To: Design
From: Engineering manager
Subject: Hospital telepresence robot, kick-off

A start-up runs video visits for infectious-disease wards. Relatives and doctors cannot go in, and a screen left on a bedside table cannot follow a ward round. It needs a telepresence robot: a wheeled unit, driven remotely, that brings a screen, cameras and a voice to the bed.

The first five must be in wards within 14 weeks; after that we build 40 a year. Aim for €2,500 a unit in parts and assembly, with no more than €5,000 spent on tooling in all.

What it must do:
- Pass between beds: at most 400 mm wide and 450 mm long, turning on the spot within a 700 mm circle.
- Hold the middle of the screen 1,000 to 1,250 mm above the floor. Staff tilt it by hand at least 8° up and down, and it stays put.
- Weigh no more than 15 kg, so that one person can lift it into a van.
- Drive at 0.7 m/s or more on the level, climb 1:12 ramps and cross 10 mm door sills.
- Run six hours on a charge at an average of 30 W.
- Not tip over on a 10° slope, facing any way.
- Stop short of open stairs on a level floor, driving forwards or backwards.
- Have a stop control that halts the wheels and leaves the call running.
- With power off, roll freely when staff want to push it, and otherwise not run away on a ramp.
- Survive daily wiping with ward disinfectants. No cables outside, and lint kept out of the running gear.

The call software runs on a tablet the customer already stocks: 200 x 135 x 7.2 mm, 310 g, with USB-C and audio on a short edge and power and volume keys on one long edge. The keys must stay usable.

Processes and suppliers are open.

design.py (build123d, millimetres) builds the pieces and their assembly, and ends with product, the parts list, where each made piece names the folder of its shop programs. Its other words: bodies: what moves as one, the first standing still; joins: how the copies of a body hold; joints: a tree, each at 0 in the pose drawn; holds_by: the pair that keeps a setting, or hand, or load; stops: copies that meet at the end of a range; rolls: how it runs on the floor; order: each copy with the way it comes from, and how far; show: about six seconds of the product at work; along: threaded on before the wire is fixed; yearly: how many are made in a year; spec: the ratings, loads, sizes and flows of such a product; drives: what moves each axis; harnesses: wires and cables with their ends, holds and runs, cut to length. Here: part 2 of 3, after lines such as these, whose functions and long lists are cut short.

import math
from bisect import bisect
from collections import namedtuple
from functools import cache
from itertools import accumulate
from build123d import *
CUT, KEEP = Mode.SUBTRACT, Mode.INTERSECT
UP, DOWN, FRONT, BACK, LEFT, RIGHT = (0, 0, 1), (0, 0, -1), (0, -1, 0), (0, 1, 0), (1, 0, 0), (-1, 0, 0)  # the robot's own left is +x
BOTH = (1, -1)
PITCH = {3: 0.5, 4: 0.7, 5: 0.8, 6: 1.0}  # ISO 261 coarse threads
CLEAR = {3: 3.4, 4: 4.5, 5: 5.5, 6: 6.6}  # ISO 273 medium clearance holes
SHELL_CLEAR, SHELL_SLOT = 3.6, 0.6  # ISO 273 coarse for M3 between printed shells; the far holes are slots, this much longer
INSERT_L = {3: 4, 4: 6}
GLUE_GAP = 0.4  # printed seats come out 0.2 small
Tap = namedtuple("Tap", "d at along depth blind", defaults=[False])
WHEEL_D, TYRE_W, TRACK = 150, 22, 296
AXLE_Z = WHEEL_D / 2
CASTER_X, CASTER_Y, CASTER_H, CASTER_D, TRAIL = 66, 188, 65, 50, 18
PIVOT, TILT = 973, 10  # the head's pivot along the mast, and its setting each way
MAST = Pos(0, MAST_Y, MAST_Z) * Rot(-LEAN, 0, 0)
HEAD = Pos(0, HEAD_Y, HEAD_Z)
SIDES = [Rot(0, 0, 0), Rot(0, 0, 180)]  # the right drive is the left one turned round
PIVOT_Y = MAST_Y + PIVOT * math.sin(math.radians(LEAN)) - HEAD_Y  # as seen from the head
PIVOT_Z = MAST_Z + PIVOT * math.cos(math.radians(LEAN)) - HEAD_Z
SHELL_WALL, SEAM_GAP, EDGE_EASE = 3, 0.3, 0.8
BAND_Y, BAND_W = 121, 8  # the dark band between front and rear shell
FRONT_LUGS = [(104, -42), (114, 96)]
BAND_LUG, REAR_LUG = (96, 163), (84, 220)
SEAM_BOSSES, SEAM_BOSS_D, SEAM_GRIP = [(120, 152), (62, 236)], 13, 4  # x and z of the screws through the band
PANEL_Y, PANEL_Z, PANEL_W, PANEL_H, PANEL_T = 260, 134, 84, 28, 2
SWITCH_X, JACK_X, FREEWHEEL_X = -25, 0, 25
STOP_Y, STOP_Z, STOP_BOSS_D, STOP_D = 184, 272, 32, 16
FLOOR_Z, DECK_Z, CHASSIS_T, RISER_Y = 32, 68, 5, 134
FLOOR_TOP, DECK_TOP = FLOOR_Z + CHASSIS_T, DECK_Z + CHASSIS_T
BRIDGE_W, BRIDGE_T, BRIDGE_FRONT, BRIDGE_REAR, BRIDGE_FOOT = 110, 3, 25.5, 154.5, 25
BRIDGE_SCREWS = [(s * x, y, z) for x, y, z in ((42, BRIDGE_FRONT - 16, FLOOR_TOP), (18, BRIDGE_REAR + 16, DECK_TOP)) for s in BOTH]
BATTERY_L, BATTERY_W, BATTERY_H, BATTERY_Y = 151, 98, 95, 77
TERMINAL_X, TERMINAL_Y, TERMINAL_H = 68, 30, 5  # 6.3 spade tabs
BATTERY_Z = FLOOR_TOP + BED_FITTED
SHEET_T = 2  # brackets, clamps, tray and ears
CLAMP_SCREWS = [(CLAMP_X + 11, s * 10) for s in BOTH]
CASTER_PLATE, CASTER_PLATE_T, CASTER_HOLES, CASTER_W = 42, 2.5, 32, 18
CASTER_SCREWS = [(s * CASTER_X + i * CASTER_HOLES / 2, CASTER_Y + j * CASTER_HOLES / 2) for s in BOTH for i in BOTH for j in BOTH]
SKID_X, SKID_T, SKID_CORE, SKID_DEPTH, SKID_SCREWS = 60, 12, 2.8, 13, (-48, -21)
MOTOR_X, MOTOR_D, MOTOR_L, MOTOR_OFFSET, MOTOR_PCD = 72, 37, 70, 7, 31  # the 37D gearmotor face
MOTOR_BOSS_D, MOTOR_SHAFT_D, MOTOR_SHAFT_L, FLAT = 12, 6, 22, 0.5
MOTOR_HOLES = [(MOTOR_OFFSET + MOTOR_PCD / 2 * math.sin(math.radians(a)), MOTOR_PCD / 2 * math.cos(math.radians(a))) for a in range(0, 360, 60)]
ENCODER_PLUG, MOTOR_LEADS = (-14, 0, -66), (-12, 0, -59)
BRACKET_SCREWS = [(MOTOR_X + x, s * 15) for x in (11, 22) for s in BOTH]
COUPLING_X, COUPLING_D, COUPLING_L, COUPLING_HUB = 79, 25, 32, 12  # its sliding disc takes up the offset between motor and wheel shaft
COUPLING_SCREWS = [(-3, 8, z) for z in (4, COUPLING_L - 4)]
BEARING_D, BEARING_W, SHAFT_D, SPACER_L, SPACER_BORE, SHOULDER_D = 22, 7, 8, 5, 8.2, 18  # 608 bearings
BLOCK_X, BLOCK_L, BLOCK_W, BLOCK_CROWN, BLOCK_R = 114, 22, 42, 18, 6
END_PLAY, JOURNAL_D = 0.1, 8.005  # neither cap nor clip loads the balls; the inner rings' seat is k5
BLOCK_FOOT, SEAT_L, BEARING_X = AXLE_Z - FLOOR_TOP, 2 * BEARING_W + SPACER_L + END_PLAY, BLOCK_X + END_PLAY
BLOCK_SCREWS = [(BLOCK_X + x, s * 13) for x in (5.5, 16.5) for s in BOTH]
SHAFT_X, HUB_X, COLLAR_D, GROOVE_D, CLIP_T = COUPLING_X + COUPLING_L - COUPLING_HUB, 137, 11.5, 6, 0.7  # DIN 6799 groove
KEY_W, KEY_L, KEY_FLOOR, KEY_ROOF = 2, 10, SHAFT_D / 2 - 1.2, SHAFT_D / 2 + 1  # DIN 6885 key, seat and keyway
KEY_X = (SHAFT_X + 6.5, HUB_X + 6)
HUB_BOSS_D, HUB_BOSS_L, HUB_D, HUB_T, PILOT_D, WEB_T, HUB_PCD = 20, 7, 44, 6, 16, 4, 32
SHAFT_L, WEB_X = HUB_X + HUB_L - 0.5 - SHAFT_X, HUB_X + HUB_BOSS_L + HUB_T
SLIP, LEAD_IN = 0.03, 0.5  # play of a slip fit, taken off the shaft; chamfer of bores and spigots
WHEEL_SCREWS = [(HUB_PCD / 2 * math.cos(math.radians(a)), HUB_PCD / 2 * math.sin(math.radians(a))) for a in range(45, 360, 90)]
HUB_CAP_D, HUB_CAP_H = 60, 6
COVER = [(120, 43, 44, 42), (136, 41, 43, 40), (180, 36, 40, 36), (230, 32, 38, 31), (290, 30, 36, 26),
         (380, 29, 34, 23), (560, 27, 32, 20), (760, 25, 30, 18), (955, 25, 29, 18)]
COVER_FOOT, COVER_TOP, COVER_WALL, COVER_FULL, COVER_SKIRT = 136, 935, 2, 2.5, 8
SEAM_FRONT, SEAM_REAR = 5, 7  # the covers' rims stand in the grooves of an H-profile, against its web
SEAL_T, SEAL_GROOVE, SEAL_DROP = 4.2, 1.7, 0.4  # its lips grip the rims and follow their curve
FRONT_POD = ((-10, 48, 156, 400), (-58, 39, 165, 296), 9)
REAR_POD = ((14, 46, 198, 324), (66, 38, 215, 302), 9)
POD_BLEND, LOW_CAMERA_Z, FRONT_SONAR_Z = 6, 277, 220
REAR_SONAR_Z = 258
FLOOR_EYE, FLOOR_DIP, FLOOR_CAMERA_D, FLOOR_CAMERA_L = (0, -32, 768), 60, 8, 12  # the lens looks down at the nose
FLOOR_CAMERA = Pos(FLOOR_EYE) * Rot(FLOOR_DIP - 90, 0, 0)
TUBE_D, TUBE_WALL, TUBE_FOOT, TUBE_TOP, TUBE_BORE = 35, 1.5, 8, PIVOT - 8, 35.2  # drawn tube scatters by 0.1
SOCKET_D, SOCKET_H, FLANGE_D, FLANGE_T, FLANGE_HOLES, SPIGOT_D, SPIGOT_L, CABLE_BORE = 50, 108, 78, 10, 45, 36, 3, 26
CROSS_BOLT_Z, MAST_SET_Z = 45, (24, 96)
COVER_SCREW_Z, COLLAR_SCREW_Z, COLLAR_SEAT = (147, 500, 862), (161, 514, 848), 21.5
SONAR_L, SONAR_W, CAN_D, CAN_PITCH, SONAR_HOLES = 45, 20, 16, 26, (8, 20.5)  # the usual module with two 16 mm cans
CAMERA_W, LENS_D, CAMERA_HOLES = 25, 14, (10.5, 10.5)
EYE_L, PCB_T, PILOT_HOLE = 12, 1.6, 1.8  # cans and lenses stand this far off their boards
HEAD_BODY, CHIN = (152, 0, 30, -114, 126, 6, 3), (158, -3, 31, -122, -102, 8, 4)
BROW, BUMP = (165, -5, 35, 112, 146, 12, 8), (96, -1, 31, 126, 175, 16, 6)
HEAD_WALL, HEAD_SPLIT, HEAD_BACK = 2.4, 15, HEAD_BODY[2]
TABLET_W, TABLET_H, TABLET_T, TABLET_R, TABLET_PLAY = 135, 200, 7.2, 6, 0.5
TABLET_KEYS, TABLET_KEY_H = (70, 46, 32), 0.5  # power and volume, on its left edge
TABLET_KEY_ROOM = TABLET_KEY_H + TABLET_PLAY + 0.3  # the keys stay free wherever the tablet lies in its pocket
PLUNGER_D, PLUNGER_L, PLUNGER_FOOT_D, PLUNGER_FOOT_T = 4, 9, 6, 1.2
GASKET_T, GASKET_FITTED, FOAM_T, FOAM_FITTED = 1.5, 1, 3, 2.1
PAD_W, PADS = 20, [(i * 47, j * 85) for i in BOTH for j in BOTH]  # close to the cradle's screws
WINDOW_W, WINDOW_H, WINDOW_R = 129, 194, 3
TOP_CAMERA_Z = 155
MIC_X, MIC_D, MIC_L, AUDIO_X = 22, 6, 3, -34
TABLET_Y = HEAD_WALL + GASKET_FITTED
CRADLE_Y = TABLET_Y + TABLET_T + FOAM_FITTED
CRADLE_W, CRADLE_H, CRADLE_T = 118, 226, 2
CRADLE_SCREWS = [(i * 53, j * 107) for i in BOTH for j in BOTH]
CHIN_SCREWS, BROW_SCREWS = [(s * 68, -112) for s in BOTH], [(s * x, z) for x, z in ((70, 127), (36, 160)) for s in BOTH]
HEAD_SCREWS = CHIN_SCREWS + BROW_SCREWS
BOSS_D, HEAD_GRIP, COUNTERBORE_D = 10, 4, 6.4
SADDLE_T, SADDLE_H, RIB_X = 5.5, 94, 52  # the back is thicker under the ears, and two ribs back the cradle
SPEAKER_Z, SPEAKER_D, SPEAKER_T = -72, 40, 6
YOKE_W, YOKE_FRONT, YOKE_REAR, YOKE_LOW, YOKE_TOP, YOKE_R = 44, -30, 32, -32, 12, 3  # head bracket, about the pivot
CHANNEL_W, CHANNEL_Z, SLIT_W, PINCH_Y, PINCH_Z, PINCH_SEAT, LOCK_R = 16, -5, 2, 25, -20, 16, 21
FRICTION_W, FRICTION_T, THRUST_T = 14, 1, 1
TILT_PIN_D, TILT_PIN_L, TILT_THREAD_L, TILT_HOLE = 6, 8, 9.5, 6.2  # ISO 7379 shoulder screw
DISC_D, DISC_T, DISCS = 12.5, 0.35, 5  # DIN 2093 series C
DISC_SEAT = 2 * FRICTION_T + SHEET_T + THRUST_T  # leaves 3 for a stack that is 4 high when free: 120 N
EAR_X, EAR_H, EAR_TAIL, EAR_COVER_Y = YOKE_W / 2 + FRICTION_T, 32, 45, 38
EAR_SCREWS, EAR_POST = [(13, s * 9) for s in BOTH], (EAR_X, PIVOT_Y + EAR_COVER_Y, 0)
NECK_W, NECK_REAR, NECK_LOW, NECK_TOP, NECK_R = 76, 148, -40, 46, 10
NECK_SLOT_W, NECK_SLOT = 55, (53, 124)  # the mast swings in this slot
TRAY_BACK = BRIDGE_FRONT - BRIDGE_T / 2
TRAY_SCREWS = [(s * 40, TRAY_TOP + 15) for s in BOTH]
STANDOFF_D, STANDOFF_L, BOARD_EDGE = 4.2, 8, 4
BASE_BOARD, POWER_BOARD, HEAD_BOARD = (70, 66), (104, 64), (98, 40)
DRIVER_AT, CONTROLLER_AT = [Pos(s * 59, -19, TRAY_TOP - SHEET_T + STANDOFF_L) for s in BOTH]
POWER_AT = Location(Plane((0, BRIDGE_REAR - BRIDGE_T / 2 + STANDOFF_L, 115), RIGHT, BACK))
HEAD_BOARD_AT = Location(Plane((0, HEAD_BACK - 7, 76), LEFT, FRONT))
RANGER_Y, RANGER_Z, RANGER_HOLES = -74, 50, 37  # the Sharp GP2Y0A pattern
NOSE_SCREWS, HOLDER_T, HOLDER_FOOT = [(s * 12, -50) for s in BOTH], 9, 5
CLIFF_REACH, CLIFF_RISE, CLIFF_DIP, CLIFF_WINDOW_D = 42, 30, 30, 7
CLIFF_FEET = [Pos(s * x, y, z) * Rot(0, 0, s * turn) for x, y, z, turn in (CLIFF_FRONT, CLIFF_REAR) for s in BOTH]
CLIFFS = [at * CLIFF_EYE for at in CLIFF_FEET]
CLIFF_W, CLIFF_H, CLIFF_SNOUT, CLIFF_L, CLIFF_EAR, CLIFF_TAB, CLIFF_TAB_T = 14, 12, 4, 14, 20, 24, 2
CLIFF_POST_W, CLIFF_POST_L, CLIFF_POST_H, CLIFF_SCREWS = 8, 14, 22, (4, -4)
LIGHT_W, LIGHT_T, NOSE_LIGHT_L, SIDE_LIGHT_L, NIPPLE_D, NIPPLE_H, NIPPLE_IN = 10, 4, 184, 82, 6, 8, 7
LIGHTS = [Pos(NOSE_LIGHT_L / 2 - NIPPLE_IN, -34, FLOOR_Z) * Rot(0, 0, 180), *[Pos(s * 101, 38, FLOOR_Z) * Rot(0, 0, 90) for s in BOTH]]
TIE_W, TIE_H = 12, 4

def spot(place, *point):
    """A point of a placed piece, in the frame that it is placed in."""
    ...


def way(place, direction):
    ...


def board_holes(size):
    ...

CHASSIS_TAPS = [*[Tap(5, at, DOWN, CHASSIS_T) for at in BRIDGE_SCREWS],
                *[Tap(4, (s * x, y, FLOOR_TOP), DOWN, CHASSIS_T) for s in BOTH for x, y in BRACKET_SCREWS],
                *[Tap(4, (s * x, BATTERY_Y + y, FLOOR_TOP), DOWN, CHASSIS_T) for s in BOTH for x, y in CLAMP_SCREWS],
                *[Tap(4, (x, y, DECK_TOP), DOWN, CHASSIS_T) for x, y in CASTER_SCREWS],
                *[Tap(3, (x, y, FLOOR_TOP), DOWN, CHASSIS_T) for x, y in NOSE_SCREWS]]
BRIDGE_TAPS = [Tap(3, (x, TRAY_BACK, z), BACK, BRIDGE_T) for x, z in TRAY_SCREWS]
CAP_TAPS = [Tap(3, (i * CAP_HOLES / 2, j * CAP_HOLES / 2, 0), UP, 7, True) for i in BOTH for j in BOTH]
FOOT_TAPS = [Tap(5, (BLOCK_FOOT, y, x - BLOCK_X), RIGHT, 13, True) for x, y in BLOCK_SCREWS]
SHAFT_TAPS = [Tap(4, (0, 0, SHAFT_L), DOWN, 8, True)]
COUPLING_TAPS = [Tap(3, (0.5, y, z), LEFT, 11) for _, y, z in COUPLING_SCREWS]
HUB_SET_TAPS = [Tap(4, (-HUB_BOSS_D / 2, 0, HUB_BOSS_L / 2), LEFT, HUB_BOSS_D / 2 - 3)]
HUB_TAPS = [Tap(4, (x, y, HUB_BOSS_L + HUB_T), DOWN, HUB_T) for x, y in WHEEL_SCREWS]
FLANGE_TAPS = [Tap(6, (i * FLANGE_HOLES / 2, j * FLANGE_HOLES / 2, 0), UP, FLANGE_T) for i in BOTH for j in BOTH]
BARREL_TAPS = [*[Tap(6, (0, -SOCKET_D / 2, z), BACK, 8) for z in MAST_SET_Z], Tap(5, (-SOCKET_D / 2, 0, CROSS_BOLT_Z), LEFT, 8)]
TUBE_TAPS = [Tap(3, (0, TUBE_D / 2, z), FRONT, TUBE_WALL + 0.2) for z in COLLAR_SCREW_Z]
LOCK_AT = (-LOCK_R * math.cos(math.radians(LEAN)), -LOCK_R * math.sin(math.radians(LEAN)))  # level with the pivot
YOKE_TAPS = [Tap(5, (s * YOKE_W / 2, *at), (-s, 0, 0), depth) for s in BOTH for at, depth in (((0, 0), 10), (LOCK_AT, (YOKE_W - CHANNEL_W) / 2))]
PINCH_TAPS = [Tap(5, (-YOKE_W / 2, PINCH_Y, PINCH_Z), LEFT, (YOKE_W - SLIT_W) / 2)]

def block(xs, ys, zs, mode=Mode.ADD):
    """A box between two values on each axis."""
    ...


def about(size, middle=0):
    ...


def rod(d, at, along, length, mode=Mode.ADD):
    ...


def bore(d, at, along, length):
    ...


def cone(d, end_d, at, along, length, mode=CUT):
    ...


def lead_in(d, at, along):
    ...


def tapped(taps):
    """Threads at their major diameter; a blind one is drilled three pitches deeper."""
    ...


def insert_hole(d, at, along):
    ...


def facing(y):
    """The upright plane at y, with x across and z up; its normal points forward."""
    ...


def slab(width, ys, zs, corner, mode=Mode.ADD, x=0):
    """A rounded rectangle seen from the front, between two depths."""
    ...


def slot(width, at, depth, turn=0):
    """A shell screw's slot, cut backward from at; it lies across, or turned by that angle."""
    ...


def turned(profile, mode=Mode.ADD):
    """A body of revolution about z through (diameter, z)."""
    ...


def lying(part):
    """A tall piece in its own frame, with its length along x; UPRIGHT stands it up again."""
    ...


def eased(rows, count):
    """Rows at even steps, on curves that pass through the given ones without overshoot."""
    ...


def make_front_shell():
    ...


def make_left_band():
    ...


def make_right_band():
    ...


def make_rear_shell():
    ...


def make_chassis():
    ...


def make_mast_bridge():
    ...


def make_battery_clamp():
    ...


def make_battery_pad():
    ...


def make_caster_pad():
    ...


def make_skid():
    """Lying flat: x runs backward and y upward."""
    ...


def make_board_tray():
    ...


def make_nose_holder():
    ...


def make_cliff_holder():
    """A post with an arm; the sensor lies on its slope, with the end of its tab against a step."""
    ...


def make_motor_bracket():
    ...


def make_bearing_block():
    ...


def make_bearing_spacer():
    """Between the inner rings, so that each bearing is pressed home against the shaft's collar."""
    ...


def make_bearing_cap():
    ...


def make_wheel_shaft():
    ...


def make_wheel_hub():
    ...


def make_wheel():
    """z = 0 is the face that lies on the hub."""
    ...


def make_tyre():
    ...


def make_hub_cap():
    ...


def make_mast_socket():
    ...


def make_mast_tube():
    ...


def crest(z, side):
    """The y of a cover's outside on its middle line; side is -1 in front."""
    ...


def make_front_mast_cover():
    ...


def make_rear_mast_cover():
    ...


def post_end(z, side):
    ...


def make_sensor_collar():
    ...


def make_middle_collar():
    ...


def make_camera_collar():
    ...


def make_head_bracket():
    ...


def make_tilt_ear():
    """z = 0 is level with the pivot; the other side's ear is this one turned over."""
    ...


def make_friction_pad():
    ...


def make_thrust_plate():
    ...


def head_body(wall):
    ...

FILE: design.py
def make_head_front():
    seat = BUMP[1] + EYE_L
    with BuildPart() as room:
        add(head_body(HEAD_WALL))
        block(about(200), (-10, CRADLE_Y), (CHIN[3], CRADLE_H / 2), CUT)  # the frame round the tablet
        block((-44, 44), (HEAD_WALL, CRADLE_Y), (0, CRADLE_H / 2))  # way for its plugs
        for x, z in HEAD_SCREWS:
            bore(BOSS_D, (x, -10, z), BACK, 50)
        for s in BOTH:
            bore(6, (s * CAMERA_HOLES[0], seat, TOP_CAMERA_Z + s * CAMERA_HOLES[1]), FRONT, 20)
        bore(MIC_D + 4, (MIC_X, BUMP[1] + HEAD_WALL + MIC_L, TOP_CAMERA_Z), FRONT, 10)
    with BuildPart() as front:
        add(head_body(0))
        split(bisect_by=facing(HEAD_SPLIT), keep=Keep.TOP)
        add(room.part, mode=CUT)
        slab(TABLET_W + 2 * TABLET_PLAY, (HEAD_WALL, HEAD_SPLIT), about(TABLET_H + 2 * TABLET_PLAY), TABLET_R, CUT)
        slab(WINDOW_W, (-1, HEAD_SPLIT), about(WINDOW_H), WINDOW_R, CUT)
        for z in TABLET_KEYS:
            at = (TABLET_W / 2, TABLET_Y + TABLET_T / 2, z)
            bore(PLUNGER_D + 0.6, at, LEFT, 2 * PLUNGER_L)
            bore(PLUNGER_FOOT_D + 1, at, LEFT, TABLET_KEY_ROOM + PLUNGER_FOOT_T)
        block((TABLET_W / 2, TABLET_W / 2 + TABLET_KEY_ROOM), (TABLET_Y, HEAD_SPLIT), (TABLET_KEYS[-1] - 7, TABLET_KEYS[0] + 7), CUT)  # room for the keys
        bore(LENS_D + 0.6, (0, BUMP[1], TOP_CAMERA_Z), BACK, HEAD_WALL)
        bore(2, (MIC_X, BUMP[1], TOP_CAMERA_Z), BACK, HEAD_WALL)  # sound hole
        bore(MIC_D + GLUE_GAP, (MIC_X, BUMP[1] + HEAD_WALL, TOP_CAMERA_Z), BACK, MIC_L)
        for s in BOTH:
            bore(PILOT_HOLE, (s * CAMERA_HOLES[0], seat, TOP_CAMERA_Z + s * CAMERA_HOLES[1]), FRONT, 7)
        for x, z in HEAD_SCREWS:
            insert_hole(3, (x, HEAD_SPLIT, z), FRONT)
        for x, z in CRADLE_SCREWS:
            insert_hole(3, (x, CRADLE_Y, z), FRONT)
    return lying(front.part)


def make_head_back():
    inside = HEAD_BACK - HEAD_WALL
    ears = [(s * x, HEAD_BACK, PIVOT_Z + z) for s in BOTH for x, z in EAR_SCREWS]
    posts = [spot(HEAD_BOARD_AT, x, y, 0) for x, y in board_holes(HEAD_BOARD)]
    with BuildPart() as room:
        add(head_body(HEAD_WALL))
        for x, z in HEAD_SCREWS:
            bore(BOSS_D, (x, -10, z), BACK, 50)
        block(about(200), (HEAD_BACK - SADDLE_T, HEAD_BACK), about(SADDLE_H), CUT)
        for s in BOTH:
            block(about(HEAD_WALL, s * RIB_X), (0, HEAD_BACK), about(TABLET_H), CUT)
        for at in ears:
            bore(BOSS_D + 1, at, FRONT, 10)
        for at in posts:
            bore(6, at, BACK, 10)
        bore(SPEAKER_D + 4, (0, inside - 3, SPEAKER_Z), BACK, 10)
    with BuildPart() as back:
        add(head_body(0))
        split(bisect_by=facing(HEAD_SPLIT), keep=Keep.BOTTOM)
        add(room.part, mode=CUT)
        block(about(NECK_SLOT_W - 1), (HEAD_BACK, NECK_SLOT[0]), (NECK_LOW, NECK_LOW + 4))  # closes the neck cover's slot
        slab(13, (HEAD_BACK - SADDLE_T, HEAD_BACK), (0, NECK_TOP - 4), 6, CUT)  # cable way
        bore(SPEAKER_D + GLUE_GAP, (0, inside, SPEAKER_Z), FRONT, 3)
        for k in range(-2, 3):  # sound slots
            slab(30 - 3 * k * k, (inside, HEAD_BACK), about(2.6, SPEAKER_Z + 6 * k), 1.2, CUT)
        for x, z in BROW_SCREWS:
            bore(SHELL_CLEAR, (x, HEAD_SPLIT, z), BACK, HEAD_GRIP)
            bore(COUNTERBORE_D, (x, HEAD_SPLIT + HEAD_GRIP, z), BACK, 30)
        for x, z in CHIN_SCREWS:
            slot(SHELL_CLEAR, (x, HEAD_SPLIT, z), HEAD_GRIP, 90)
            slot(COUNTERBORE_D, (x, HEAD_SPLIT + HEAD_GRIP, z), 30, 90)
        for at in ears:
            insert_hole(4, at, FRONT)
        for at in posts:
            bore(PILOT_HOLE, at, BACK, 5.6)
    return lying(back.part)


def make_tablet_cradle():
    with BuildPart() as cradle:
        with BuildSketch() as plate:
            Rectangle(CRADLE_W, CRADLE_H)
            with Locations((0, CRADLE_H / 2)):
                Rectangle(CRADLE_W - 26, CRADLE_H - TABLET_H + 8, mode=CUT)
            with GridLocations(1, 90, 1, 2):
                Rectangle(70, 60, mode=CUT)
            fillet(plate.vertices(), 4)
            with Locations(CRADLE_SCREWS):
                Circle(CLEAR[3] / 2, mode=CUT)
        extrude(amount=CRADLE_T)
    return cradle.part


def make_key_plunger():
    """It stands on one of the tablet's keys, whose spring returns it; its foot keeps it in the head."""
    with BuildPart() as plunger:
        turned([(0, 0), (PLUNGER_FOOT_D, 0), (PLUNGER_FOOT_D, PLUNGER_FOOT_T), (PLUNGER_D, PLUNGER_FOOT_T), (PLUNGER_D, PLUNGER_L - LEAD_IN),
                (PLUNGER_D - 2 * LEAD_IN, PLUNGER_L), (0, PLUNGER_L)])
    return plunger.part


def make_tablet_pad():
    with BuildPart() as pad:
        with BuildSketch():
            RectangleRounded(PAD_W, PAD_W, 3)
        extrude(amount=FOAM_T)
    return pad.part


def make_screen_gasket():
    with BuildPart() as gasket:
        with BuildSketch():
            RectangleRounded(TABLET_W, TABLET_H, TABLET_R)
            RectangleRounded(WINDOW_W, WINDOW_H, WINDOW_R, mode=CUT)
        extrude(amount=GASKET_T)
    return gasket.part


def neck_body(wall):
    with BuildPart() as body:
        slab(NECK_W - 2 * wall, (HEAD_BACK + SEAM_GAP - wall, NECK_REAR - wall), (NECK_LOW + wall, NECK_TOP - wall), NECK_R - wall)
        fillet(body.faces().sort_by(Axis.Y)[-1].edges(), NECK_R - 2 - wall)
    return body.part


def make_neck_cover():
    with BuildPart() as cover:
        add(neck_body(0))
        add(neck_body(HEAD_WALL), mode=CUT)
        with BuildSketch(Plane.XY.offset(NECK_LOW)):
            RectangleRounded(NECK_SLOT_W, 2 * NECK_SLOT[1], 10)
        extrude(amount=NECK_R, mode=CUT)
        for s in BOTH:
            at, length = (s * NECK_W / 2, PIVOT_Y + EAR_COVER_Y, PIVOT_Z), NECK_W / 2 - EAR_X - STANDOFF_L - 0.1
            rod(BOSS_D, at, (-s, 0, 0), length)
            bore(CLEAR[3], at, (-s, 0, 0), length)
            bore(COUNTERBORE_D, at, (-s, 0, 0), 1)
    return cover.part


# ---- Boards
def bare_board(size, hole):
    with BuildPart() as board:
        with BuildSketch():
            Rectangle(*size)
            with Locations(board_holes(size)):
                Circle(hole / 2, mode=CUT)
        extrude(amount=PCB_T)
    return board.part


def make_power_board():
    return bare_board(POWER_BOARD, 3.2)


def make_driver_board():
    return bare_board(BASE_BOARD, 3.2)


def make_controller_board():
    return bare_board(BASE_BOARD, 3.2)


def make_head_board():
    return bare_board(HEAD_BOARD, 2.4)


# ---- Bought units
def make_gearmotor():
    centre = (MOTOR_OFFSET, 0, 0)
    with BuildPart() as motor:
        rod(MOTOR_D, centre, DOWN, 24)  # spur gearbox
        rod(MOTOR_D - 2.5, centre, DOWN, MOTOR_L - 8)  # can
        rod(MOTOR_D - 4, centre, DOWN, MOTOR_L)  # encoder cap
        rod(MOTOR_BOSS_D, (0, 0, 0), UP, 6)
        block((ENCODER_PLUG[0], 0), about(10), about(5, ENCODER_PLUG[2]))
        block((MOTOR_LEADS[0], 0), about(8), about(4, MOTOR_LEADS[2]))
        bore(MOTOR_SHAFT_D, (0, 0, -10), UP, 20)
        for x, y in MOTOR_HOLES:
            bore(3, (x, y, 0), DOWN, 5)
    return motor.part


def make_gearmotor_shaft():
    with BuildPart() as shaft:
        rod(MOTOR_SHAFT_D - SLIP, (0, 0, -10), UP, MOTOR_SHAFT_L + 10)
        block((-MOTOR_SHAFT_D, FLAT - MOTOR_SHAFT_D / 2), about(MOTOR_SHAFT_D), (7, MOTOR_SHAFT_L), CUT)
    return shaft.part


def make_coupling():
    """Two slit clamp hubs and the disc between them as one body"""
    far = COUPLING_L - COUPLING_HUB
    with BuildPart() as coupling:
        turned([(MOTOR_SHAFT_D, 0), (COUPLING_D, 0), (COUPLING_D, COUPLING_HUB), (COUPLING_D - 1, COUPLING_HUB), (COUPLING_D - 1, far), (COUPLING_D, far),
                (COUPLING_D, COUPLING_L), (SHAFT_D, COUPLING_L), (SHAFT_D, far), (12, far), (12, COUPLING_HUB), (MOTOR_SHAFT_D, COUPLING_HUB)])
        block((-MOTOR_SHAFT_D, FLAT - MOTOR_SHAFT_D / 2), about(MOTOR_SHAFT_D), (0, COUPLING_HUB))
        block((-KEY_ROOF, 0), about(KEY_W), (far, COUPLING_L), CUT)
        lead_in(MOTOR_SHAFT_D, (0, 0, 0), UP)
        lead_in(SHAFT_D, (0, 0, COUPLING_L), DOWN)
        for (x, y, z), s in zip(COUPLING_SCREWS, BOTH):
            block(about(1), (0, COUPLING_D), about(9, z), CUT)
            block(about(COUPLING_D), (0, COUPLING_D), about(1, z + s * 4.5), CUT)
            bore(6, (x, y, z), RIGHT, COUPLING_D)
            bore(CLEAR[3], (0, y, z), RIGHT, COUPLING_D)
        tapped(COUPLING_TAPS)
    return coupling.part


def make_shaft_key():
    with BuildPart() as key:
        with BuildSketch(Plane.YZ.offset(-KEY_FLOOR)):
            SlotOverall(KEY_L, KEY_W, rotation=90)
        extrude(amount=-KEY_W)
    return key.part


def make_ring(outside, inside, length, start=0):
    """Bearing rings, standoffs and inserts, without their balls, clinch heads and knurls"""
    with BuildPart() as ring:
        rod(outside, (0, 0, start), UP, length)
        bore(inside, (0, 0, start), UP, length)
    return ring.part


def make_shaft_clip():
    with BuildPart() as clip:
        add(make_ring(12, GROOVE_D, CLIP_T))
        block((0, 12), about(5.2), (0, CLIP_T), CUT)
    return clip.part


def make_screw(standard, d, length):
    with BuildPart() as screw:
        rod(d, (0, 0, 0), DOWN, length)
        top = {"ISO4762": d, "ISO7380": 0.55 * d, "TAPPING": 0.83 * d}.get(standard, 0)
        if standard == "ISO4762":
            rod(1.5 * d + 1, (0, 0, 0), UP, top)
        elif standard == "ISO10642":
            cone(2.24 * d, d, (0, 0, 0), DOWN, 0.62 * d, Mode.ADD)
        elif top:
            turned([(0, 0), (1.9 * d, 0), (1.9 * d, 0.15 * top), (1.5 * d, 0.65 * top), (0.8 * d, top), (0, top)])
        with BuildSketch(Plane.XY.offset(top)):
            RegularPolygon(0.33 * d, 6)
        extrude(amount=-0.4 * d, mode=CUT)
    return screw.part


def make_tilt_screw():
    """z = 0 is the end of the shoulder, which is tightened against the bracket."""
    pin, top = TILT_PIN_D - SLIP, TILT_PIN_L + 4.5
    with BuildPart() as screw:
        turned([(0, -TILT_THREAD_L), (5, -TILT_THREAD_L), (5, 0), (pin, 0), (pin, TILT_PIN_L), (10, TILT_PIN_L), (10, top), (0, top)])
        with BuildSketch(Plane.XY.offset(top)):
            RegularPolygon(1.5, 6, major_radius=False)
        extrude(amount=-2.5, mode=CUT)
    return screw.part


def make_disc_springs():
    """A stack in series, as fitted."""
    rise = (TILT_PIN_L - DISC_SEAT) / DISCS
    with BuildPart() as stack:
        for k in range(DISCS):
            s, low, high = (-1) ** k, k * rise, (k + 1) * rise
            foot, crown = (DISC_D, TILT_HOLE)[::s]
            turned([(foot, low), (foot, low + DISC_T), (crown + s * 0.6, high), (crown, high), (crown, high - DISC_T), (foot - s * 0.6, low)][::s])
    return stack.part


def make_nut(d, flats, height):
    with BuildPart() as nut:
        with BuildSketch():
            RegularPolygon(flats / 2, 6, major_radius=False)
            Circle(d / 2, mode=CUT)
        extrude(amount=height)
    return nut.part


def make_caster_plate():
    with BuildPart() as plate:
        with BuildSketch(Plane.XY.offset(CASTER_H)):
            RectangleRounded(CASTER_PLATE, CASTER_PLATE, 4)
            with GridLocations(CASTER_HOLES, CASTER_HOLES, 2, 2):
                Circle(CLEAR[4] / 2, mode=CUT)
        extrude(amount=-CASTER_PLATE_T)
        rod(30, (0, 0, CASTER_H), DOWN, 7)  # upper race
        rod(8, (0, 0, CASTER_H), DOWN, 12)  # king pin
    return plate.part


def make_caster_fork():
    crown = CASTER_H - 7
    with BuildPart() as fork:
        with BuildSketch(Plane.YZ):
            Polygon((-9, crown - 1), (TRAIL - 7, CASTER_D / 2 - 5), (TRAIL + 7, CASTER_D / 2 - 5), (TRAIL, crown - 10), (9, crown - 1), align=None)
        extrude(amount=CASTER_W / 2 + 3, both=True)
        block(about(CASTER_W + 2), about(100), (0, crown - 5), CUT)
        rod(30, (0, 0, crown), DOWN, 5)
        rod(6, (-CASTER_W / 2 - 3, TRAIL, CASTER_D / 2), LEFT, CASTER_W + 6)
        bore(8.1, (0, 0, crown), DOWN, 5)
    return fork.part


def make_caster_wheel():
    with BuildPart() as wheel:
        rod(CASTER_D, (-CASTER_W / 2, 0, 0), LEFT, CASTER_W)
        fillet(wheel.edges().filter_by(GeomType.CIRCLE), 4)
        rod(14, (-CASTER_W / 2 - 0.8, 0, 0), LEFT, CASTER_W + 1.6)
        bore(6.1, (-CASTER_W, 0, 0), LEFT, 2 * CASTER_W)
    return wheel.part


def make_battery():
    with BuildPart() as battery:
        block(about(BATTERY_L), about(BATTERY_W), (0, BATTERY_H))
        fillet(battery.edges().filter_by(Axis.Z), 3)
        for s in BOTH:
            block((TERMINAL_X - 10, TERMINAL_X - 8), about(6.3, s * TERMINAL_Y), (BATTERY_H, BATTERY_H + TERMINAL_H))
            block((TERMINAL_X - 10, TERMINAL_X), about(6.3, s * TERMINAL_Y), about(0.8, BATTERY_H + TERMINAL_H))
    return battery.part


def make_sonar():
    """It looks along -y from its origin; the socket on its back opens downward."""
    with BuildPart() as sonar:
        block(about(SONAR_W), (EYE_L, EYE_L + PCB_T), about(SONAR_L))
        block(about(10), (EYE_L + PCB_T, EYE_L + 7), (-SONAR_L / 2, 7 - SONAR_L / 2))
        for s in BOTH:
            rod(CAN_D, (0, 0, s * CAN_PITCH / 2), BACK, EYE_L)
            bore(CAN_D - 3, (0, 0, s * CAN_PITCH / 2), BACK, 1)
            bore(2.4, (s * SONAR_HOLES[0], EYE_L, s * SONAR_HOLES[1]), BACK, PCB_T)
    return sonar.part


def make_camera():
    """It looks along -y from its origin; the socket on its back opens downward."""
    with BuildPart() as camera:
        block(about(CAMERA_W), (EYE_L, EYE_L + PCB_T), about(CAMERA_W))
        block(about(8.5), (EYE_L + PCB_T, EYE_L + 7), (-6, 0))
        rod(LENS_D, (0, 0, 0), BACK, EYE_L)
        cone(LENS_D - 3, 5, (0, 0, 0), BACK, 1.5)
        for s in BOTH:
            bore(2.4, (s * CAMERA_HOLES[0], EYE_L, s * CAMERA_HOLES[1]), BACK, PCB_T)
    return camera.part


def make_floor_camera():
    with BuildPart() as camera:
        rod(FLOOR_CAMERA_D, (0, 0, 0), UP, FLOOR_CAMERA_L)
        cone(FLOOR_CAMERA_D - 2, 3, (0, 0, 0), UP, 1)
    return camera.part


def make_nose_ranger():
    with BuildPart() as ranger:
        slab(44.5, (-1.5, 0), about(7.5), 3.5)
        block(about(29.5), (-13.5, 0), about(13))
        block(about(9), (-6.5, -0.5), (0, 11))
        for s in BOTH:
            bore(3.2, (s * RANGER_HOLES / 2, 0, 0), FRONT, 1.5)
            bore(7, (s * 10, -13.5, 0), BACK, 1)
    return ranger.part


def make_cliff_sensor():
    """It looks along -y from its origin; its socket opens backward, over the tab."""
    floor = -CLIFF_H / 2
    with BuildPart() as sensor:
        block(about(CLIFF_W), (CLIFF_SNOUT, CLIFF_L), about(CLIFF_H))
        block(about(CLIFF_POST_W), (CLIFF_L, CLIFF_TAB), (floor, floor + CLIFF_TAB_T))
        rod(CLIFF_WINDOW_D, (0, 0, 0), BACK, CLIFF_SNOUT)
        bore(4, (0, 0, 0), BACK, 1)
        bore(3.2, (0, CLIFF_EAR, floor), UP, CLIFF_TAB_T)
    return sensor.part


def make_light(length):
    """A sleeved strip that hangs under z = 0; its socket opens upward in a moulded nipple."""
    with BuildPart() as light:
        block((-NIPPLE_IN, length - NIPPLE_IN), about(LIGHT_W), (-LIGHT_T, 0))
        fillet(light.edges().filter_by(Axis.X).group_by(Axis.Z)[0], 2)
        rod(NIPPLE_D, (0, 0, 0), UP, NIPPLE_H)
    return light.part


def make_tie_mount():
    with BuildPart() as mount:
        block(about(TIE_W), about(TIE_W), (0, 1))
        block(about(8), about(4), (0, TIE_H))
        block(about(4), about(4), (1, TIE_H - 1.2), CUT)
    return mount.part


def make_mast_seal():
    """The dark H-profile as it follows the covers' rims; y = 0 is the middle of its web."""
    web, tip = (SEAM_REAR - SEAM_FRONT) / 2, BAND_W / 2
    half = [(s * x - drop, y) for s in BOTH for x, drop, y in
            ((SEAL_T / 2, 0, web), (SEAL_T / 2, SEAL_DROP, tip), (SEAL_GROOVE / 2, SEAL_DROP, tip), (SEAL_GROOVE / 2, 0, web))[::s]]
    with BuildPart() as seal:
        for z, x, *_ in eased(COVER, 24):
            with BuildSketch(Plane((x - COVER_WALL / 2, 0, z), LEFT, UP)):
                Polygon(*half, *[(u, -v) for u, v in half[::-1]], align=None)
        loft()
        block(about(200), about(200), (COVER_FOOT, COVER_TOP), KEEP)
    return seal.part


def make_rocker(poles):
    with BuildPart() as switch:
        block(about(21), about(15), (0, 2))
        block(about(19), about(12.7), (-11, 0))
        with GridLocations(7, 7, 2, poles):
            block(about(0.8), about(4.8), (-17, -11))
        with BuildSketch(Plane.XZ):  # barbs that snap behind the panel
            Polygon((-9.4, -8), (9.4, -8), (10.1, -PANEL_T - 0.1), (-10.1, -PANEL_T - 0.1), align=None)
        extrude(amount=2, both=True)
        with BuildSketch(Plane.XZ):
            Polygon((-8, 2), (8, 2), (8, 5), (-8, 3), align=None)
        extrude(amount=5, both=True)
    return switch.part


def make_charge_socket():
    with BuildPart() as jack:
        turned([(0, -13), (6.5, -13), (6.5, -8), (8, -8), (8, 0), (10, 0), (10, 2), (5.6, 2), (5.6, -8), (2, -8), (2, 0), (0, 0)])
    return jack.part


def make_stop_button():
    with BuildPart() as button:
        turned([(0, -24), (15, -24), (15, -10), (STOP_D, -10), (STOP_D, 0), (20, 0), (20, 4), (12, 4), (12, 10), (25, 10), (25, 16), (20, 19), (0, 20)])
        for s in BOTH:
            block(about(0.5, s * 3), about(2.8), (-30, -24))
    return button.part


def make_tablet():
    with BuildPart() as tablet:
        slab(TABLET_W, (0, TABLET_T), about(TABLET_H), TABLET_R)
        for z in TABLET_KEYS:
            block((0, TABLET_W / 2 + TABLET_KEY_H), about(2, TABLET_T / 2), about(10, z))
    return tablet.part


def make_speaker():
    with BuildPart() as speaker:
        turned([(0, 2), (SPEAKER_D - 4, 0.5), (SPEAKER_D - 4, 0), (SPEAKER_D, 0), (SPEAKER_D, 3), (20, 4), (20, SPEAKER_T), (0, SPEAKER_T)])
    return speaker.part


def make_microphone():
    with BuildPart() as capsule:
        rod(MIC_D, (0, 0, 0), UP, MIC_L)
    return capsule.part


# ---- Places
def toward(at, direction, frame=Location()):
    """A place whose z points that way: a screw's head, or an insert's mouth."""
    return frame * Location(Plane(at, z_dir=direction))


def on_axle(x, across=((0, 0),), turn=Location()):
    """The places of a drive part on the left, then on the right."""
    return [side * Pos(x, 0, AXLE_Z) * Rot(0, 90, 0) * Pos(*at) * turn for side in SIDES for at in across]


OVER, UPRIGHT = Rot(180, 0, 0), Rot(0, -90, 0)
CASTERS = [Pos(s * CASTER_X, CASTER_Y, 0) for s in BOTH]
YOKE = MAST * Pos(0, 0, PIVOT)
EARS = [HEAD * Pos(0, 0, PIVOT_Z) * Rot(0, a, 0) for a in (0, 180)]
SEALS = [MAST * Pos(0, (SEAM_FRONT + SEAM_REAR) / 2, 0) * side for side in SIDES]
SONARS = [MAST * Pos(0, FRONT_POD[1][0], FRONT_SONAR_Z), MAST * Pos(0, REAR_POD[1][0], REAR_SONAR_Z) * Rot(0, 0, 180)]
CAMERAS = [MAST * Pos(0, FRONT_POD[1][0], LOW_CAMERA_Z) * Rot(0, 180, 0), HEAD * Pos(0, BUMP[1], TOP_CAMERA_Z)]
RANGER = Pos(0, RANGER_Y, RANGER_Z)
BATTERY = Pos(0, BATTERY_Y, BATTERY_Z)
SWITCH, JACK, FREEWHEEL = [Pos(x, PANEL_Y, PANEL_Z) * Rot(-90, 0, 0) for x in (SWITCH_X, JACK_X, FREEWHEEL_X)]
STOP = Pos(0, STOP_Y, STOP_Z) * Rot(-90, 0, 0)
SPEAKER = HEAD * Pos(0, HEAD_BACK - HEAD_WALL, SPEAKER_Z) * Rot(90, 0, 0)
MICROPHONE = HEAD * Pos(MIC_X, BUMP[1] + HEAD_WALL, TOP_CAMERA_Z) * Rot(-90, 0, 0)
ACROSS = Rot(0, 0, 90)
TIES = [*[("Mast bridge-1", MAST * Pos(s * 47, y, 0) * ACROSS) for s in BOTH for y in (-68, 30)], ("Mast bridge-1", MAST * Pos(-47, 0, -BRIDGE_T) * OVER),
        *[("Chassis-1", Pos(s * 72, 152, DECK_TOP) * ACROSS) for s in BOTH], ("Head bracket-1", YOKE * Pos(0, YOKE_FRONT + 7, CHANNEL_Z) * ACROSS),
        ("Mast bridge-1", MAST * Pos(-28, -68, 0) * ACROSS)]
BOARD_POSTS = [at * Pos(*hole) for at, size in ((DRIVER_AT, BASE_BOARD), (CONTROLLER_AT, BASE_BOARD), (POWER_AT, POWER_BOARD)) for hole in board_holes(size)]
STANDOFFS = [*[at * Pos(0, 0, -STANDOFF_L) for at in BOARD_POSTS], *[toward(EAR_POST, LEFT, at) for at in EARS]]
LUGS = [(s * x, y, z) for (x, y), z in ((BAND_LUG, DECK_TOP), *[(at, FLOOR_TOP) for at in FRONT_LUGS], (REAR_LUG, DECK_TOP)) for s in BOTH]
TILT_SEATS = [toward((s * YOKE_W / 2, *at), (s, 0, 0), YOKE) for s in BOTH for at in ((0, 0), LOCK_AT)]
TILT_FACES = [HEAD * Location(Plane((s * YOKE_W / 2, PIVOT_Y - LOCK_R / 2, PIVOT_Z), BACK, (s, 0, 0))) for s in BOTH]
SEAMS = [(s * x, z) for x, z in SEAM_BOSSES for s in BOTH]

# Screws: standard, size, length and places. Those in metal threads carry a locking patch
SCREWS = {
    "Cap screw": ("ISO7380", 3, 8, on_axle(BLOCK_X - SHEET_T, [tap.at for tap in CAP_TAPS], OVER)),
    "Block screw": ("ISO7380", 5, 16, [toward((x, y, FLOOR_Z), DOWN, side) for side in SIDES for x, y in BLOCK_SCREWS]),
    "Motor screw": ("ISO7380", 3, 5, on_axle(MOTOR_X + SHEET_T, MOTOR_HOLES)),
    "Bracket screw": ("ISO4762", 4, 6, [toward((x, y, FLOOR_TOP + SHEET_T), UP, side) for side in SIDES for x, y in BRACKET_SCREWS]),
    "Coupling screw": ("ISO4762", 3, 10, on_axle(COUPLING_X, COUPLING_SCREWS, UPRIGHT)),
    "Hub set screw": ("ISO4026", 4, 5, on_axle(HUB_X, [(-KEY_FLOOR - KEY_W - 5, 0, HUB_BOSS_L / 2)], UPRIGHT)),
    "Wheel screw": ("ISO7380", 4, 10, on_axle(WEB_X + WEB_T, WHEEL_SCREWS)),
    "Axle screw": ("ISO10642", 4, 12, on_axle(WEB_X + WEB_T + HUB_CAP_H)),
    "Caster screw": ("ISO7380", 4, 10, [toward((x, y, CASTER_H - CASTER_PLATE_T), DOWN) for x, y in CASTER_SCREWS]),
    "Clamp screw": ("ISO4762", 4, 6, [Pos(s * x, BATTERY_Y + y, FLOOR_TOP + SHEET_T) for s in BOTH for x, y in CLAMP_SCREWS]),
    "Bridge screw": ("ISO4762", 5, 8, [Pos(x, y, z + BRIDGE_T) for x, y, z in BRIDGE_SCREWS]),
    "Flange screw": ("ISO4762", 6, 12, [toward((*tap.at[:2], -BRIDGE_T), DOWN, MAST) for tap in FLANGE_TAPS]),
    "Tray screw": ("ISO7380", 3, 5, [toward((x, TRAY_BACK - SHEET_T, z), FRONT) for x, z in TRAY_SCREWS]),
    "Board screw": ("ISO7380", 3, 6, [at * Pos(0, 0, PCB_T) for at in BOARD_POSTS]),

    "Skid screw": ("TAPPING", 3.5, 16, [Pos(s * SKID_X, y, FLOOR_TOP) for s in BOTH for y in SKID_SCREWS]),
    "Sensor screw": ("TAPPING", 2.9, 9.5, [at * Pos(0, CLIFF_EAR, CLIFF_TAB_T - CLIFF_H / 2) for at in CLIFFS]),
    "Post screw": ("TAPPING", 2.9, 13, [toward((0, y, -t), DOWN, at) for at, t in zip(CLIFF_FEET, (SHEET_T, SHEET_T, CHASSIS_T, CHASSIS_T)) for y in CLIFF_SCREWS]),
    "Holder screw": ("ISO7380", 3, 10, [Pos(x, y, FLOOR_TOP + HOLDER_FOOT) for x, y in NOSE_SCREWS]),
    "Ranger screw": ("TAPPING", 2.9, 9.5, [toward((s * RANGER_HOLES / 2, -1.5, 0), FRONT, RANGER) for s in BOTH]),
    "Cross bolt": ("ISO4762", 5, 50, [toward((SOCKET_D / 2, 0, CROSS_BOLT_Z), LEFT, MAST)]),
    "Mast set screw": ("ISO4026", 6, 8, [toward((0, -TUBE_D / 2 - 8, z), FRONT, MAST) for z in MAST_SET_Z]),
    "Module screw": ("TAPPING", 2.2, 6.5, [toward((s * x, EYE_L + behind, s * z), BACK if behind else FRONT, at)
                                           for at, (x, z), behind in zip(SONARS + CAMERAS, (SONAR_HOLES, SONAR_HOLES, CAMERA_HOLES, CAMERA_HOLES), (0, 0, 0, PCB_T)) for s in BOTH]),
    "Shell screw": ("ISO7380", 4, 10, [toward((x, y, z - CHASSIS_T), DOWN) for x, y, z in LUGS]),
    "Seam screw": ("ISO4762", 3, 16, [toward((x, BAND_Y + BAND_W + SEAM_GRIP, z), BACK) for x, z in SEAMS]),
    "Collar screw": ("ISO10642", 3, 6, [toward((0, COLLAR_SEAT, z), BACK, MAST) for z in COLLAR_SCREW_Z]),  # it only locates: 0.2 N m, with thread locker
    "Cover screw": ("ISO7380", 3, 6, [toward((0, crest(z - 4, s) + s * 0.15, z), (0, s, 0), MAST) for z in COVER_SCREW_Z for s in BOTH]),  # on a formed wall at its thickest
    "Pinch screw": ("ISO4762", 5, 30, [toward((PINCH_SEAT, PINCH_Y, PINCH_Z), LEFT, YOKE)]),
    "Ear screw": ("ISO4762", 4, 8, [toward((x, HEAD_BACK + SHEET_T, z), BACK, at) for at in EARS for x, z in EAR_SCREWS]),
    "Head board screw": ("TAPPING", 2.2, 6.5, [HEAD * HEAD_BOARD_AT * Pos(*hole, PCB_T) for hole in board_holes(HEAD_BOARD)]),
    "Cradle screw": ("ISO7380", 3, 6, [toward((x, CRADLE_Y + CRADLE_T, z), BACK, HEAD) for x, z in CRADLE_SCREWS]),
    "Head screw": ("ISO4762", 3, 8, [toward((x, HEAD_SPLIT + HEAD_GRIP, z), BACK, HEAD) for x, z in HEAD_SCREWS]),
    "Neck screw": ("ISO7380", 3, 10, [toward((s * (NECK_W / 2 - 1), PIVOT_Y + EAR_COVER_Y, PIVOT_Z), (s, 0, 0), HEAD) for s in BOTH]),
}
M4_INSERTS = [*[toward(at, DOWN) for at in LUGS], *[toward((x, HEAD_BACK, z), BACK, at) for at in EARS for x, z in EAR_SCREWS]]
M3_INSERTS = [*[toward((x, BAND_Y, z), BACK) for x, z in SEAMS], *[toward((x, HEAD_SPLIT, z), BACK, HEAD) for x, z in HEAD_SCREWS],
              *[toward((x, CRADLE_Y, z), BACK, HEAD) for x, z in CRADLE_SCREWS],
              *[toward((0, post_end(z + 2, s), z), (0, s, 0), MAST) for z in COVER_SCREW_Z for s in BOTH]]
BEARINGS = [at * Pos(0, 0, z) for at in on_axle(BEARING_X) for z in (BEARING_W + SPACER_L, 0)]


def each(places, piece):
    return [at * piece for at in places]


def screws(name):
    return each(SCREWS[name][3], make_screw(*SCREWS[name][:3]))


if __name__ == "__main__":
    assembly = Compound(children=[
        Location() * make_chassis(),  # Chassis-1
        Location() * make_mast_bridge(),  # Mast bridge-1
        Pos(0, BATTERY_Y, FLOOR_TOP) * make_battery_pad(),  # Battery pad-1
        BATTERY * make_battery(),  # Battery-1
        *each([Pos(0, BATTERY_Y, 0) * side for side in SIDES], make_battery_clamp()),  # Battery clamp
        *each([at * Pos(0, 0, CASTER_H) for at in CASTERS], make_caster_pad()),  # Caster pad
        *each(CASTERS, make_caster_plate()),  # Caster plate
        *each(CASTERS, make_caster_fork()),  # Caster fork
        *each([at * Pos(0, TRAIL, CASTER_D / 2) for at in CASTERS], make_caster_wheel()),  # Caster wheel
        *each([Location(Plane.YZ.offset(s * SKID_X - SKID_T / 2)) for s in BOTH], make_skid()),  # Skid
        *each(SIDES, make_motor_bracket()),  # Motor bracket
        *each(on_axle(MOTOR_X), make_gearmotor()),  # Gearmotor
        *each(on_axle(MOTOR_X), make_gearmotor_shaft()),  # Gearmotor shaft
        *each(on_axle(COUPLING_X), make_coupling()),  # Coupling
        *each(on_axle(BLOCK_X), make_bearing_block()),  # Bearing block
        *each(BEARINGS, make_ring(BEARING_D, 12.9, BEARING_W)),  # Bearing outer ring
        *each(BEARINGS, make_ring(12.5, SHAFT_D, BEARING_W)),  # Bearing inner ring
        *each(on_axle(BEARING_X + BEARING_W), make_bearing_spacer()),  # Bearing spacer
        *each(on_axle(BLOCK_X - SHEET_T), make_bearing_cap()),  # Bearing cap
        *each(on_axle(SHAFT_X), make_wheel_shaft()),  # Wheel shaft
        *each(on_axle(BEARING_X - END_PLAY - CLIP_T), make_shaft_clip()),  # Shaft clip
        *each(on_axle(0, [(0, 0, x) for x in KEY_X]), make_shaft_key()),  # Shaft key
        *each(on_axle(HUB_X), make_wheel_hub()),  # Wheel hub
        *each(on_axle(WEB_X), make_wheel()),  # Wheel
        *each(on_axle(TRACK / 2), make_tyre()),  # Tyre
        *each(on_axle(WEB_X + WEB_T), make_hub_cap()),  # Hub cap
        Location() * make_board_tray(),  # Board tray-1
        *each(STANDOFFS, make_ring(STANDOFF_D, 3, STANDOFF_L)),  # Standoff
        DRIVER_AT * make_driver_board(),  # Driver board-1
        CONTROLLER_AT * make_controller_board(),  # Controller board-1
        POWER_AT * make_power_board(),  # Power board-1
        *each([at for _, at in TIES], make_tie_mount()),  # Tie mount
        Location() * make_nose_holder(),  # Nose holder-1
        RANGER * make_nose_ranger(),  # Nose ranger-1
        *each(CLIFF_FEET, make_cliff_holder()),  # Cliff holder
        *each(CLIFFS, make_cliff_sensor()),  # Cliff sensor
        LIGHTS[0] * make_light(NOSE_LIGHT_L),  # Nose light-1
        *each(LIGHTS[1:], make_light(SIDE_LIGHT_L)),  # Side light
        Location() * make_front_shell(),  # Front shell-1
        UPRIGHT * make_left_band(),  # Left band-1
        UPRIGHT * make_right_band(),  # Right band-1
        Location() * make_rear_shell(),  # Rear shell-1
        SWITCH * make_rocker(1),  # Main switch-1
        FREEWHEEL * make_rocker(2),  # Freewheel switch-1
        JACK * make_charge_socket(),  # Charge socket-1
        JACK * Pos(0, 0, -PANEL_T - 4) * make_nut(8, 13, 4),  # Socket nut-1
        STOP * make_stop_button(),  # Stop button-1
        STOP * Pos(0, 0, -SHELL_WALL - 4) * make_ring(20, STOP_D, 4),  # Stop button ring-1
        MAST * make_mast_socket(),  # Mast socket-1
        MAST * make_mast_tube(),  # Mast tube-1
        MAST * make_sensor_collar(),  # Sensor collar-1
        MAST * make_middle_collar(),  # Middle collar-1
        MAST * make_camera_collar(),  # Camera collar-1
        *each(SONARS, make_sonar()),  # Sonar
        *each(CAMERAS, make_camera()),  # Camera
        MAST * FLOOR_CAMERA * make_floor_camera(),  # Floor camera-1
        MAST * make_front_mast_cover(),  # Front mast cover-1
        MAST * make_rear_mast_cover(),  # Rear mast cover-1
        *each(SEALS, make_mast_seal()),  # Mast seal
        YOKE * make_head_bracket(),  # Head bracket-1
        *each(EARS, make_tilt_ear()),  # Tilt ear
        *each([at * Pos(0, 0, z) for z in (0, FRICTION_T + SHEET_T) for at in TILT_FACES], make_friction_pad()),  # Friction pad
        *each([at * Pos(0, 0, DISC_SEAT - THRUST_T) for at in TILT_FACES], make_thrust_plate()),  # Thrust plate
        *each([at * Pos(0, 0, DISC_SEAT) for at in TILT_SEATS], make_disc_springs()),  # Disc springs
        *each(TILT_SEATS, make_tilt_screw()),  # Tilt screw
        HEAD * UPRIGHT * make_head_back(),  # Head back-1
        HEAD * HEAD_BOARD_AT * make_head_board(),  # Head board-1
        SPEAKER * make_speaker(),  # Speaker-1
        HEAD * UPRIGHT * make_head_front(),  # Head front-1
        HEAD * Location(facing(HEAD_WALL + GASKET_T)) * make_screen_gasket(),  # Screen gasket-1
        HEAD * Pos(0, TABLET_Y, 0) * make_tablet(),  # Tablet-1
        *each([toward((TABLET_W / 2 + TABLET_KEY_H, TABLET_Y + TABLET_T / 2, z), LEFT, HEAD) for z in TABLET_KEYS], make_key_plunger()),  # Key plunger
        *each([HEAD * Location(facing(CRADLE_Y)) * Pos(*at) for at in PADS], make_tablet_pad()),  # Tablet pad
        HEAD * Location(facing(CRADLE_Y + CRADLE_T)) * make_tablet_cradle(),  # Tablet cradle-1
        MICROPHONE * make_microphone(),  # Microphone-1
        HEAD * make_neck_cover(),  # Neck cover-1
        *each(M4_INSERTS, make_ring(5, 4, INSERT_L[4], -INSERT_L[4])),  # Insert M4
        *each(M3_INSERTS, make_ring(4, 3, INSERT_L[3], -INSERT_L[3])),  # Insert M3
        *screws("Cap screw"),  # Cap screw
        *screws("Block screw"),  # Block screw
        *screws("Motor screw"),  # Motor screw
        *screws("Bracket screw"),  # Bracket screw
        *screws("Coupling screw"),  # Coupling screw
        *screws("Hub set screw"),  # Hub set screw
        *screws("Wheel screw"),  # Wheel screw
        *screws("Axle screw"),  # Axle screw
        *screws("Caster screw"),  # Caster screw
        *screws("Clamp screw"),  # Clamp screw
        *screws("Bridge screw"),  # Bridge screw
        *screws("Flange screw"),  # Flange screw
        *screws("Tray screw"),  # Tray screw
        *screws("Board screw"),  # Board screw
        *screws("Skid screw"),  # Skid screw
        *screws("Sensor screw"),  # Sensor screw
        *screws("Post screw"),  # Post screw
        *screws("Holder screw"),  # Holder screw
        *screws("Ranger screw"),  # Ranger screw
        *screws("Cross bolt"),  # Cross bolt
        *screws("Mast set screw"),  # Mast set screw
        *screws("Module screw"),  # Module screw
        *screws("Shell screw"),  # Shell screw
        *screws("Seam screw"),  # Seam screw
        *screws("Collar screw"),  # Collar screw
        *screws("Cover screw"),  # Cover screw
        *screws("Pinch screw"),  # Pinch screw
        *screws("Ear screw"),  # Ear screw
        *screws("Head board screw"),  # Head board screw
        *screws("Cradle screw"),  # Cradle screw
        *screws("Head screw"),  # Head screw
        *screws("Neck screw"),  # Neck screw
    ])


# ---- Product
def copies(name, *numbers):
    """Copies by number; without numbers, all the screws of that name."""
    return [f"{name}-{k}" for k in numbers or range(1, len(SCREWS[name][3]) + 1)]


def share(name, side, count=1):
    """The copies that belong to the left (0) or the right (1) side."""
    return copies(name, *range(side * count + 1, side * count + count + 1))


def threads(taps):
    return [{"male": False, "d": t.d, "pitch": PITCH[t.d], "from": t.at, "to": tuple(Vector(t.at) + Vector(t.along) * t.depth)} for t in taps]


def put(names, direction, travel=40):
    return {"put": [names] if isinstance(names, str) else names, "from": direction, "travel": travel}


def drive_in(name, *numbers):
    """Steps that drive these screws in, each along its own axis."""
    _, _, length, places = SCREWS[name]
    ways = {}
    for k in numbers or range(1, len(places) + 1):
        ways.setdefault(tuple(round(v, 5) + 0 for v in way(places[k - 1], UP)), []).append(f"{name}-{k}")
    return [put(names, direction, length + 4) for direction, names in ways.items()]


def group(name, first, *steps):
    return {"group": name, "steps": [{"put": [first] if isinstance(first, str) else first}, *steps]}


WHITE, DARK, ANODISED = "#f2f2f6 paint", "#2b2d30 plastic", "aluminium"
MADE = {  # material, finish, tapped holes
    "Chassis": ("mild steel S235", "black paint", CHASSIS_TAPS), "Mast bridge": ("mild steel S235", "zinc steel", BRIDGE_TAPS),
    "Battery pad": ("foam", "black rubber"), "Battery clamp": ("steel DC01", "zinc steel"), "Caster pad": ("steel DC01", "zinc steel"),
    "Motor bracket": ("steel DC01", "zinc steel"), "Skid": ("acetal (POM)", "#f2f2f6 plastic"), "Cliff holder": ("PETG", "#f2f2f6 plastic"),
    "Bearing block": ("aluminium 6061-T6", "aluminium", CAP_TAPS + FOOT_TAPS), "Bearing spacer": ("aluminium 6061-T6", "aluminium"),
    "Bearing cap": ("steel DC01", "zinc steel"), "Wheel shaft": ("stainless steel 303", "stainless steel", SHAFT_TAPS),
    "Wheel hub": ("aluminium 6061-T6", "aluminium", HUB_TAPS + HUB_SET_TAPS), "Wheel": ("PETG", "#f2f2f6 plastic"),
    "Tyre": ("rubber NR", "#4a4c50 rubber"), "Hub cap": ("PETG", DARK), "Board tray": ("aluminium 5052-H32", "aluminium"),
    **{f"{name} board": ("FR4", "green plastic") for name in ("Driver", "Controller", "Power", "Head")},
    "Nose holder": ("PETG", DARK), "Front shell": ("PETG", WHITE), "Left band": ("PETG", DARK), "Right band": ("PETG", DARK), "Rear shell": ("PETG", WHITE),
    "Mast socket": ("aluminium 6061-T6", "aluminium", FLANGE_TAPS + BARREL_TAPS), "Mast tube": ("aluminium 6063-T6", ANODISED, TUBE_TAPS),
    "Sensor collar": ("PETG", DARK), "Middle collar": ("PETG", DARK), "Camera collar": ("PETG", DARK),
    "Front mast cover": ("ABS", "#f2f2f6 plastic"), "Rear mast cover": ("ABS", "#f2f2f6 plastic"),
    "Head bracket": ("aluminium 6061-T6", "aluminium", YOKE_TAPS + PINCH_TAPS), "Tilt ear": ("aluminium 5052-H32", "aluminium"),
    "Friction pad": ("PET", "white plastic"), "Thrust plate": ("stainless steel 304", "stainless steel"), "Key plunger": ("PETG", "#f2f2f6 plastic"),
    "Head back": ("PETG", WHITE), "Head front": ("PETG", WHITE), "Screen gasket": ("foam", "black rubber"), "Tablet pad": ("foam", "black rubber"),
    "Tablet cradle": ("aluminium 5052-H32", "aluminium"), "Neck cover": ("PETG", WHITE),
}
GEARMOTOR, CASTER = "DC gear motor 37D 12 V 25 W 70:1 with Hall encoder", "swivel castor 50 mm, ball race, polyurethane tread, 30 kg"
STOP_BUTTON = "latching emergency stop button 16 mm, NC, 24 V 3 A, with ring nut"
UNITS = {  # what is ordered, finish, grams
    "Battery": ("LiFePO4 battery 12.8 V 18 Ah with protection board (BMS) and thermistor, 151 x 98 x 95", "black plastic", 2150),
    "Caster plate": (CASTER, "zinc steel", 55), "Caster fork": (CASTER, "zinc steel", 50), "Caster wheel": (CASTER, "dark grey plastic", 40),
    "Gearmotor": (GEARMOTOR, "zinc steel", 198), "Gearmotor shaft": (GEARMOTOR, "stainless steel", 7),
    "Coupling": ("Oldham clamp coupling 25 x 32, 3 N m, for 1.5 of offset, 6 D-bore and 8 keyed bore", "aluminium", 30),
    "Shaft key": ("parallel key DIN 6885 A 2 x 2 x 10", "steel", 0.3),
    "Tilt screw": ("shoulder screw ISO 7379 6 x 8, M5", "blackened steel", 6), "Disc springs": ("five disc springs DIN 2093 C 12.5 in series, 4 high when free", "blackened steel", 1.3),
    "Mast seal": ("solid EPDM H-profile 8 x 4.2 for 2 mm sheet, by the metre", "black rubber", 23),
    "Freewheel switch": ("rocker switch, two poles, 24 V 10 A, 19 x 13", "black plastic", 6),
    "Tie mount": ("self-adhesive cable tie mount 12 x 12", "white plastic", 0.4),
    "Nose ranger": ("infrared range sensor GP2Y0A21 5 V 30 mA", "black plastic", 4), "Cliff sensor": ("time-of-flight range sensor 5 V 30 mA, 3 degree beam, 100 Hz, analogue output", "white plastic", 3),
    "Nose light": ("green LED strip 12 V 2.6 W, sleeved, self-adhesive, with socket", "#58ff58 plastic", 10),
    "Side light": ("green LED strip 12 V 1.2 W, sleeved, self-adhesive, with socket", "#58ff58 plastic", 5),
    "Stop button": (STOP_BUTTON, "#7a1410 plastic", 14), "Stop button ring": (STOP_BUTTON, "black plastic", 1),
    "Sonar": ("ultrasonic range sensor 5 V 15 mA, 45 x 20", "black plastic", 9), "Camera": ("USB camera module 5 V 0.8 W, 25 x 25, wide-angle lens", "black plastic", 8),
    "Floor camera": ("USB miniature camera 8 mm 5 V 0.5 W with leads", "black plastic", 2),
    "Speaker": ("loudspeaker 40 mm 8 ohm 2 W", "black plastic", 12), "Microphone": ("electret microphone 6 mm", "aluminium", 0.3),
    "Tablet": ("tablet computer 200 x 135 x 7.2 with Wi-Fi, USB-C 5 V 7 W", "#1a2440 plastic", 310),
}
STANDARD = {"Bearing outer ring": "BEARING 608", "Bearing inner ring": "BEARING 608", "Shaft clip": "DIN6799 6", "Standoff": "STANDOFF M3x8", "Insert M4": "INSERT M4x6",
            "Insert M3": "INSERT M3x4", "Main switch": "SWITCH rocker", "Charge socket": "JACK 5.5x2.1", "Socket nut": "ISO4035 M8x1",
            **{name: f"{standard} {'' if standard == 'TAPPING' else 'M'}{d}x{length}" for name, (standard, d, length, _) in SCREWS.items()}}
pieces = {**{name: {"folder": name.lower().replace(" ", "_"), "material": material, "finish": finish, **({"threads": threads(*taps)} if taps else {})}
             for name, (material, finish, *taps) in MADE.items()},
          **{name: {"bought": bought, "finish": finish, "grams": grams} for name, (bought, finish, grams) in UNITS.items()},
          **{name: {"bought": bought} for name, bought in STANDARD.items()}}
pieces["Mast seal"]["material"] = "rubber EPDM"
for name in ("Cover screw", "Neck screw"):
    pieces[name]["finish"] = WHITE
pieces["Gearmotor"]["threads"] = threads([Tap(3, (*at, 0), DOWN, 5) for at in MOTOR_HOLES])
pieces["Coupling"]["threads"] = threads(COUPLING_TAPS)
pieces["Tilt screw"]["threads"] = [{"male": True, "d": 5, "pitch": PITCH[5], "from": (0, 0, 0), "to": (0, 0, -TILT_THREAD_L)}]
pieces["Stop button"]["threads"] = [{"male": True, "d": STOP_D, "pitch": 1, "from": (0, 0, 0), "to": (0, 0, -10)}]
pieces["Stop button ring"]["threads"] = [{"male": False, "d": STOP_D, "pitch": 1, "from": (0, 0, 0), "to": (0, 0, 4)}]

HANDS = ("left", "right")
ALONG_MAST, MAST_FRONT, MAST_BACK = way(MAST, UP), way(MAST, FRONT), way(MAST, BACK)
M4_HOSTS = ["Left band-1", "Right band-1", *["Front shell-1"] * 4, *["Rear shell-1"] * 2, *["Head back-1"] * 4]
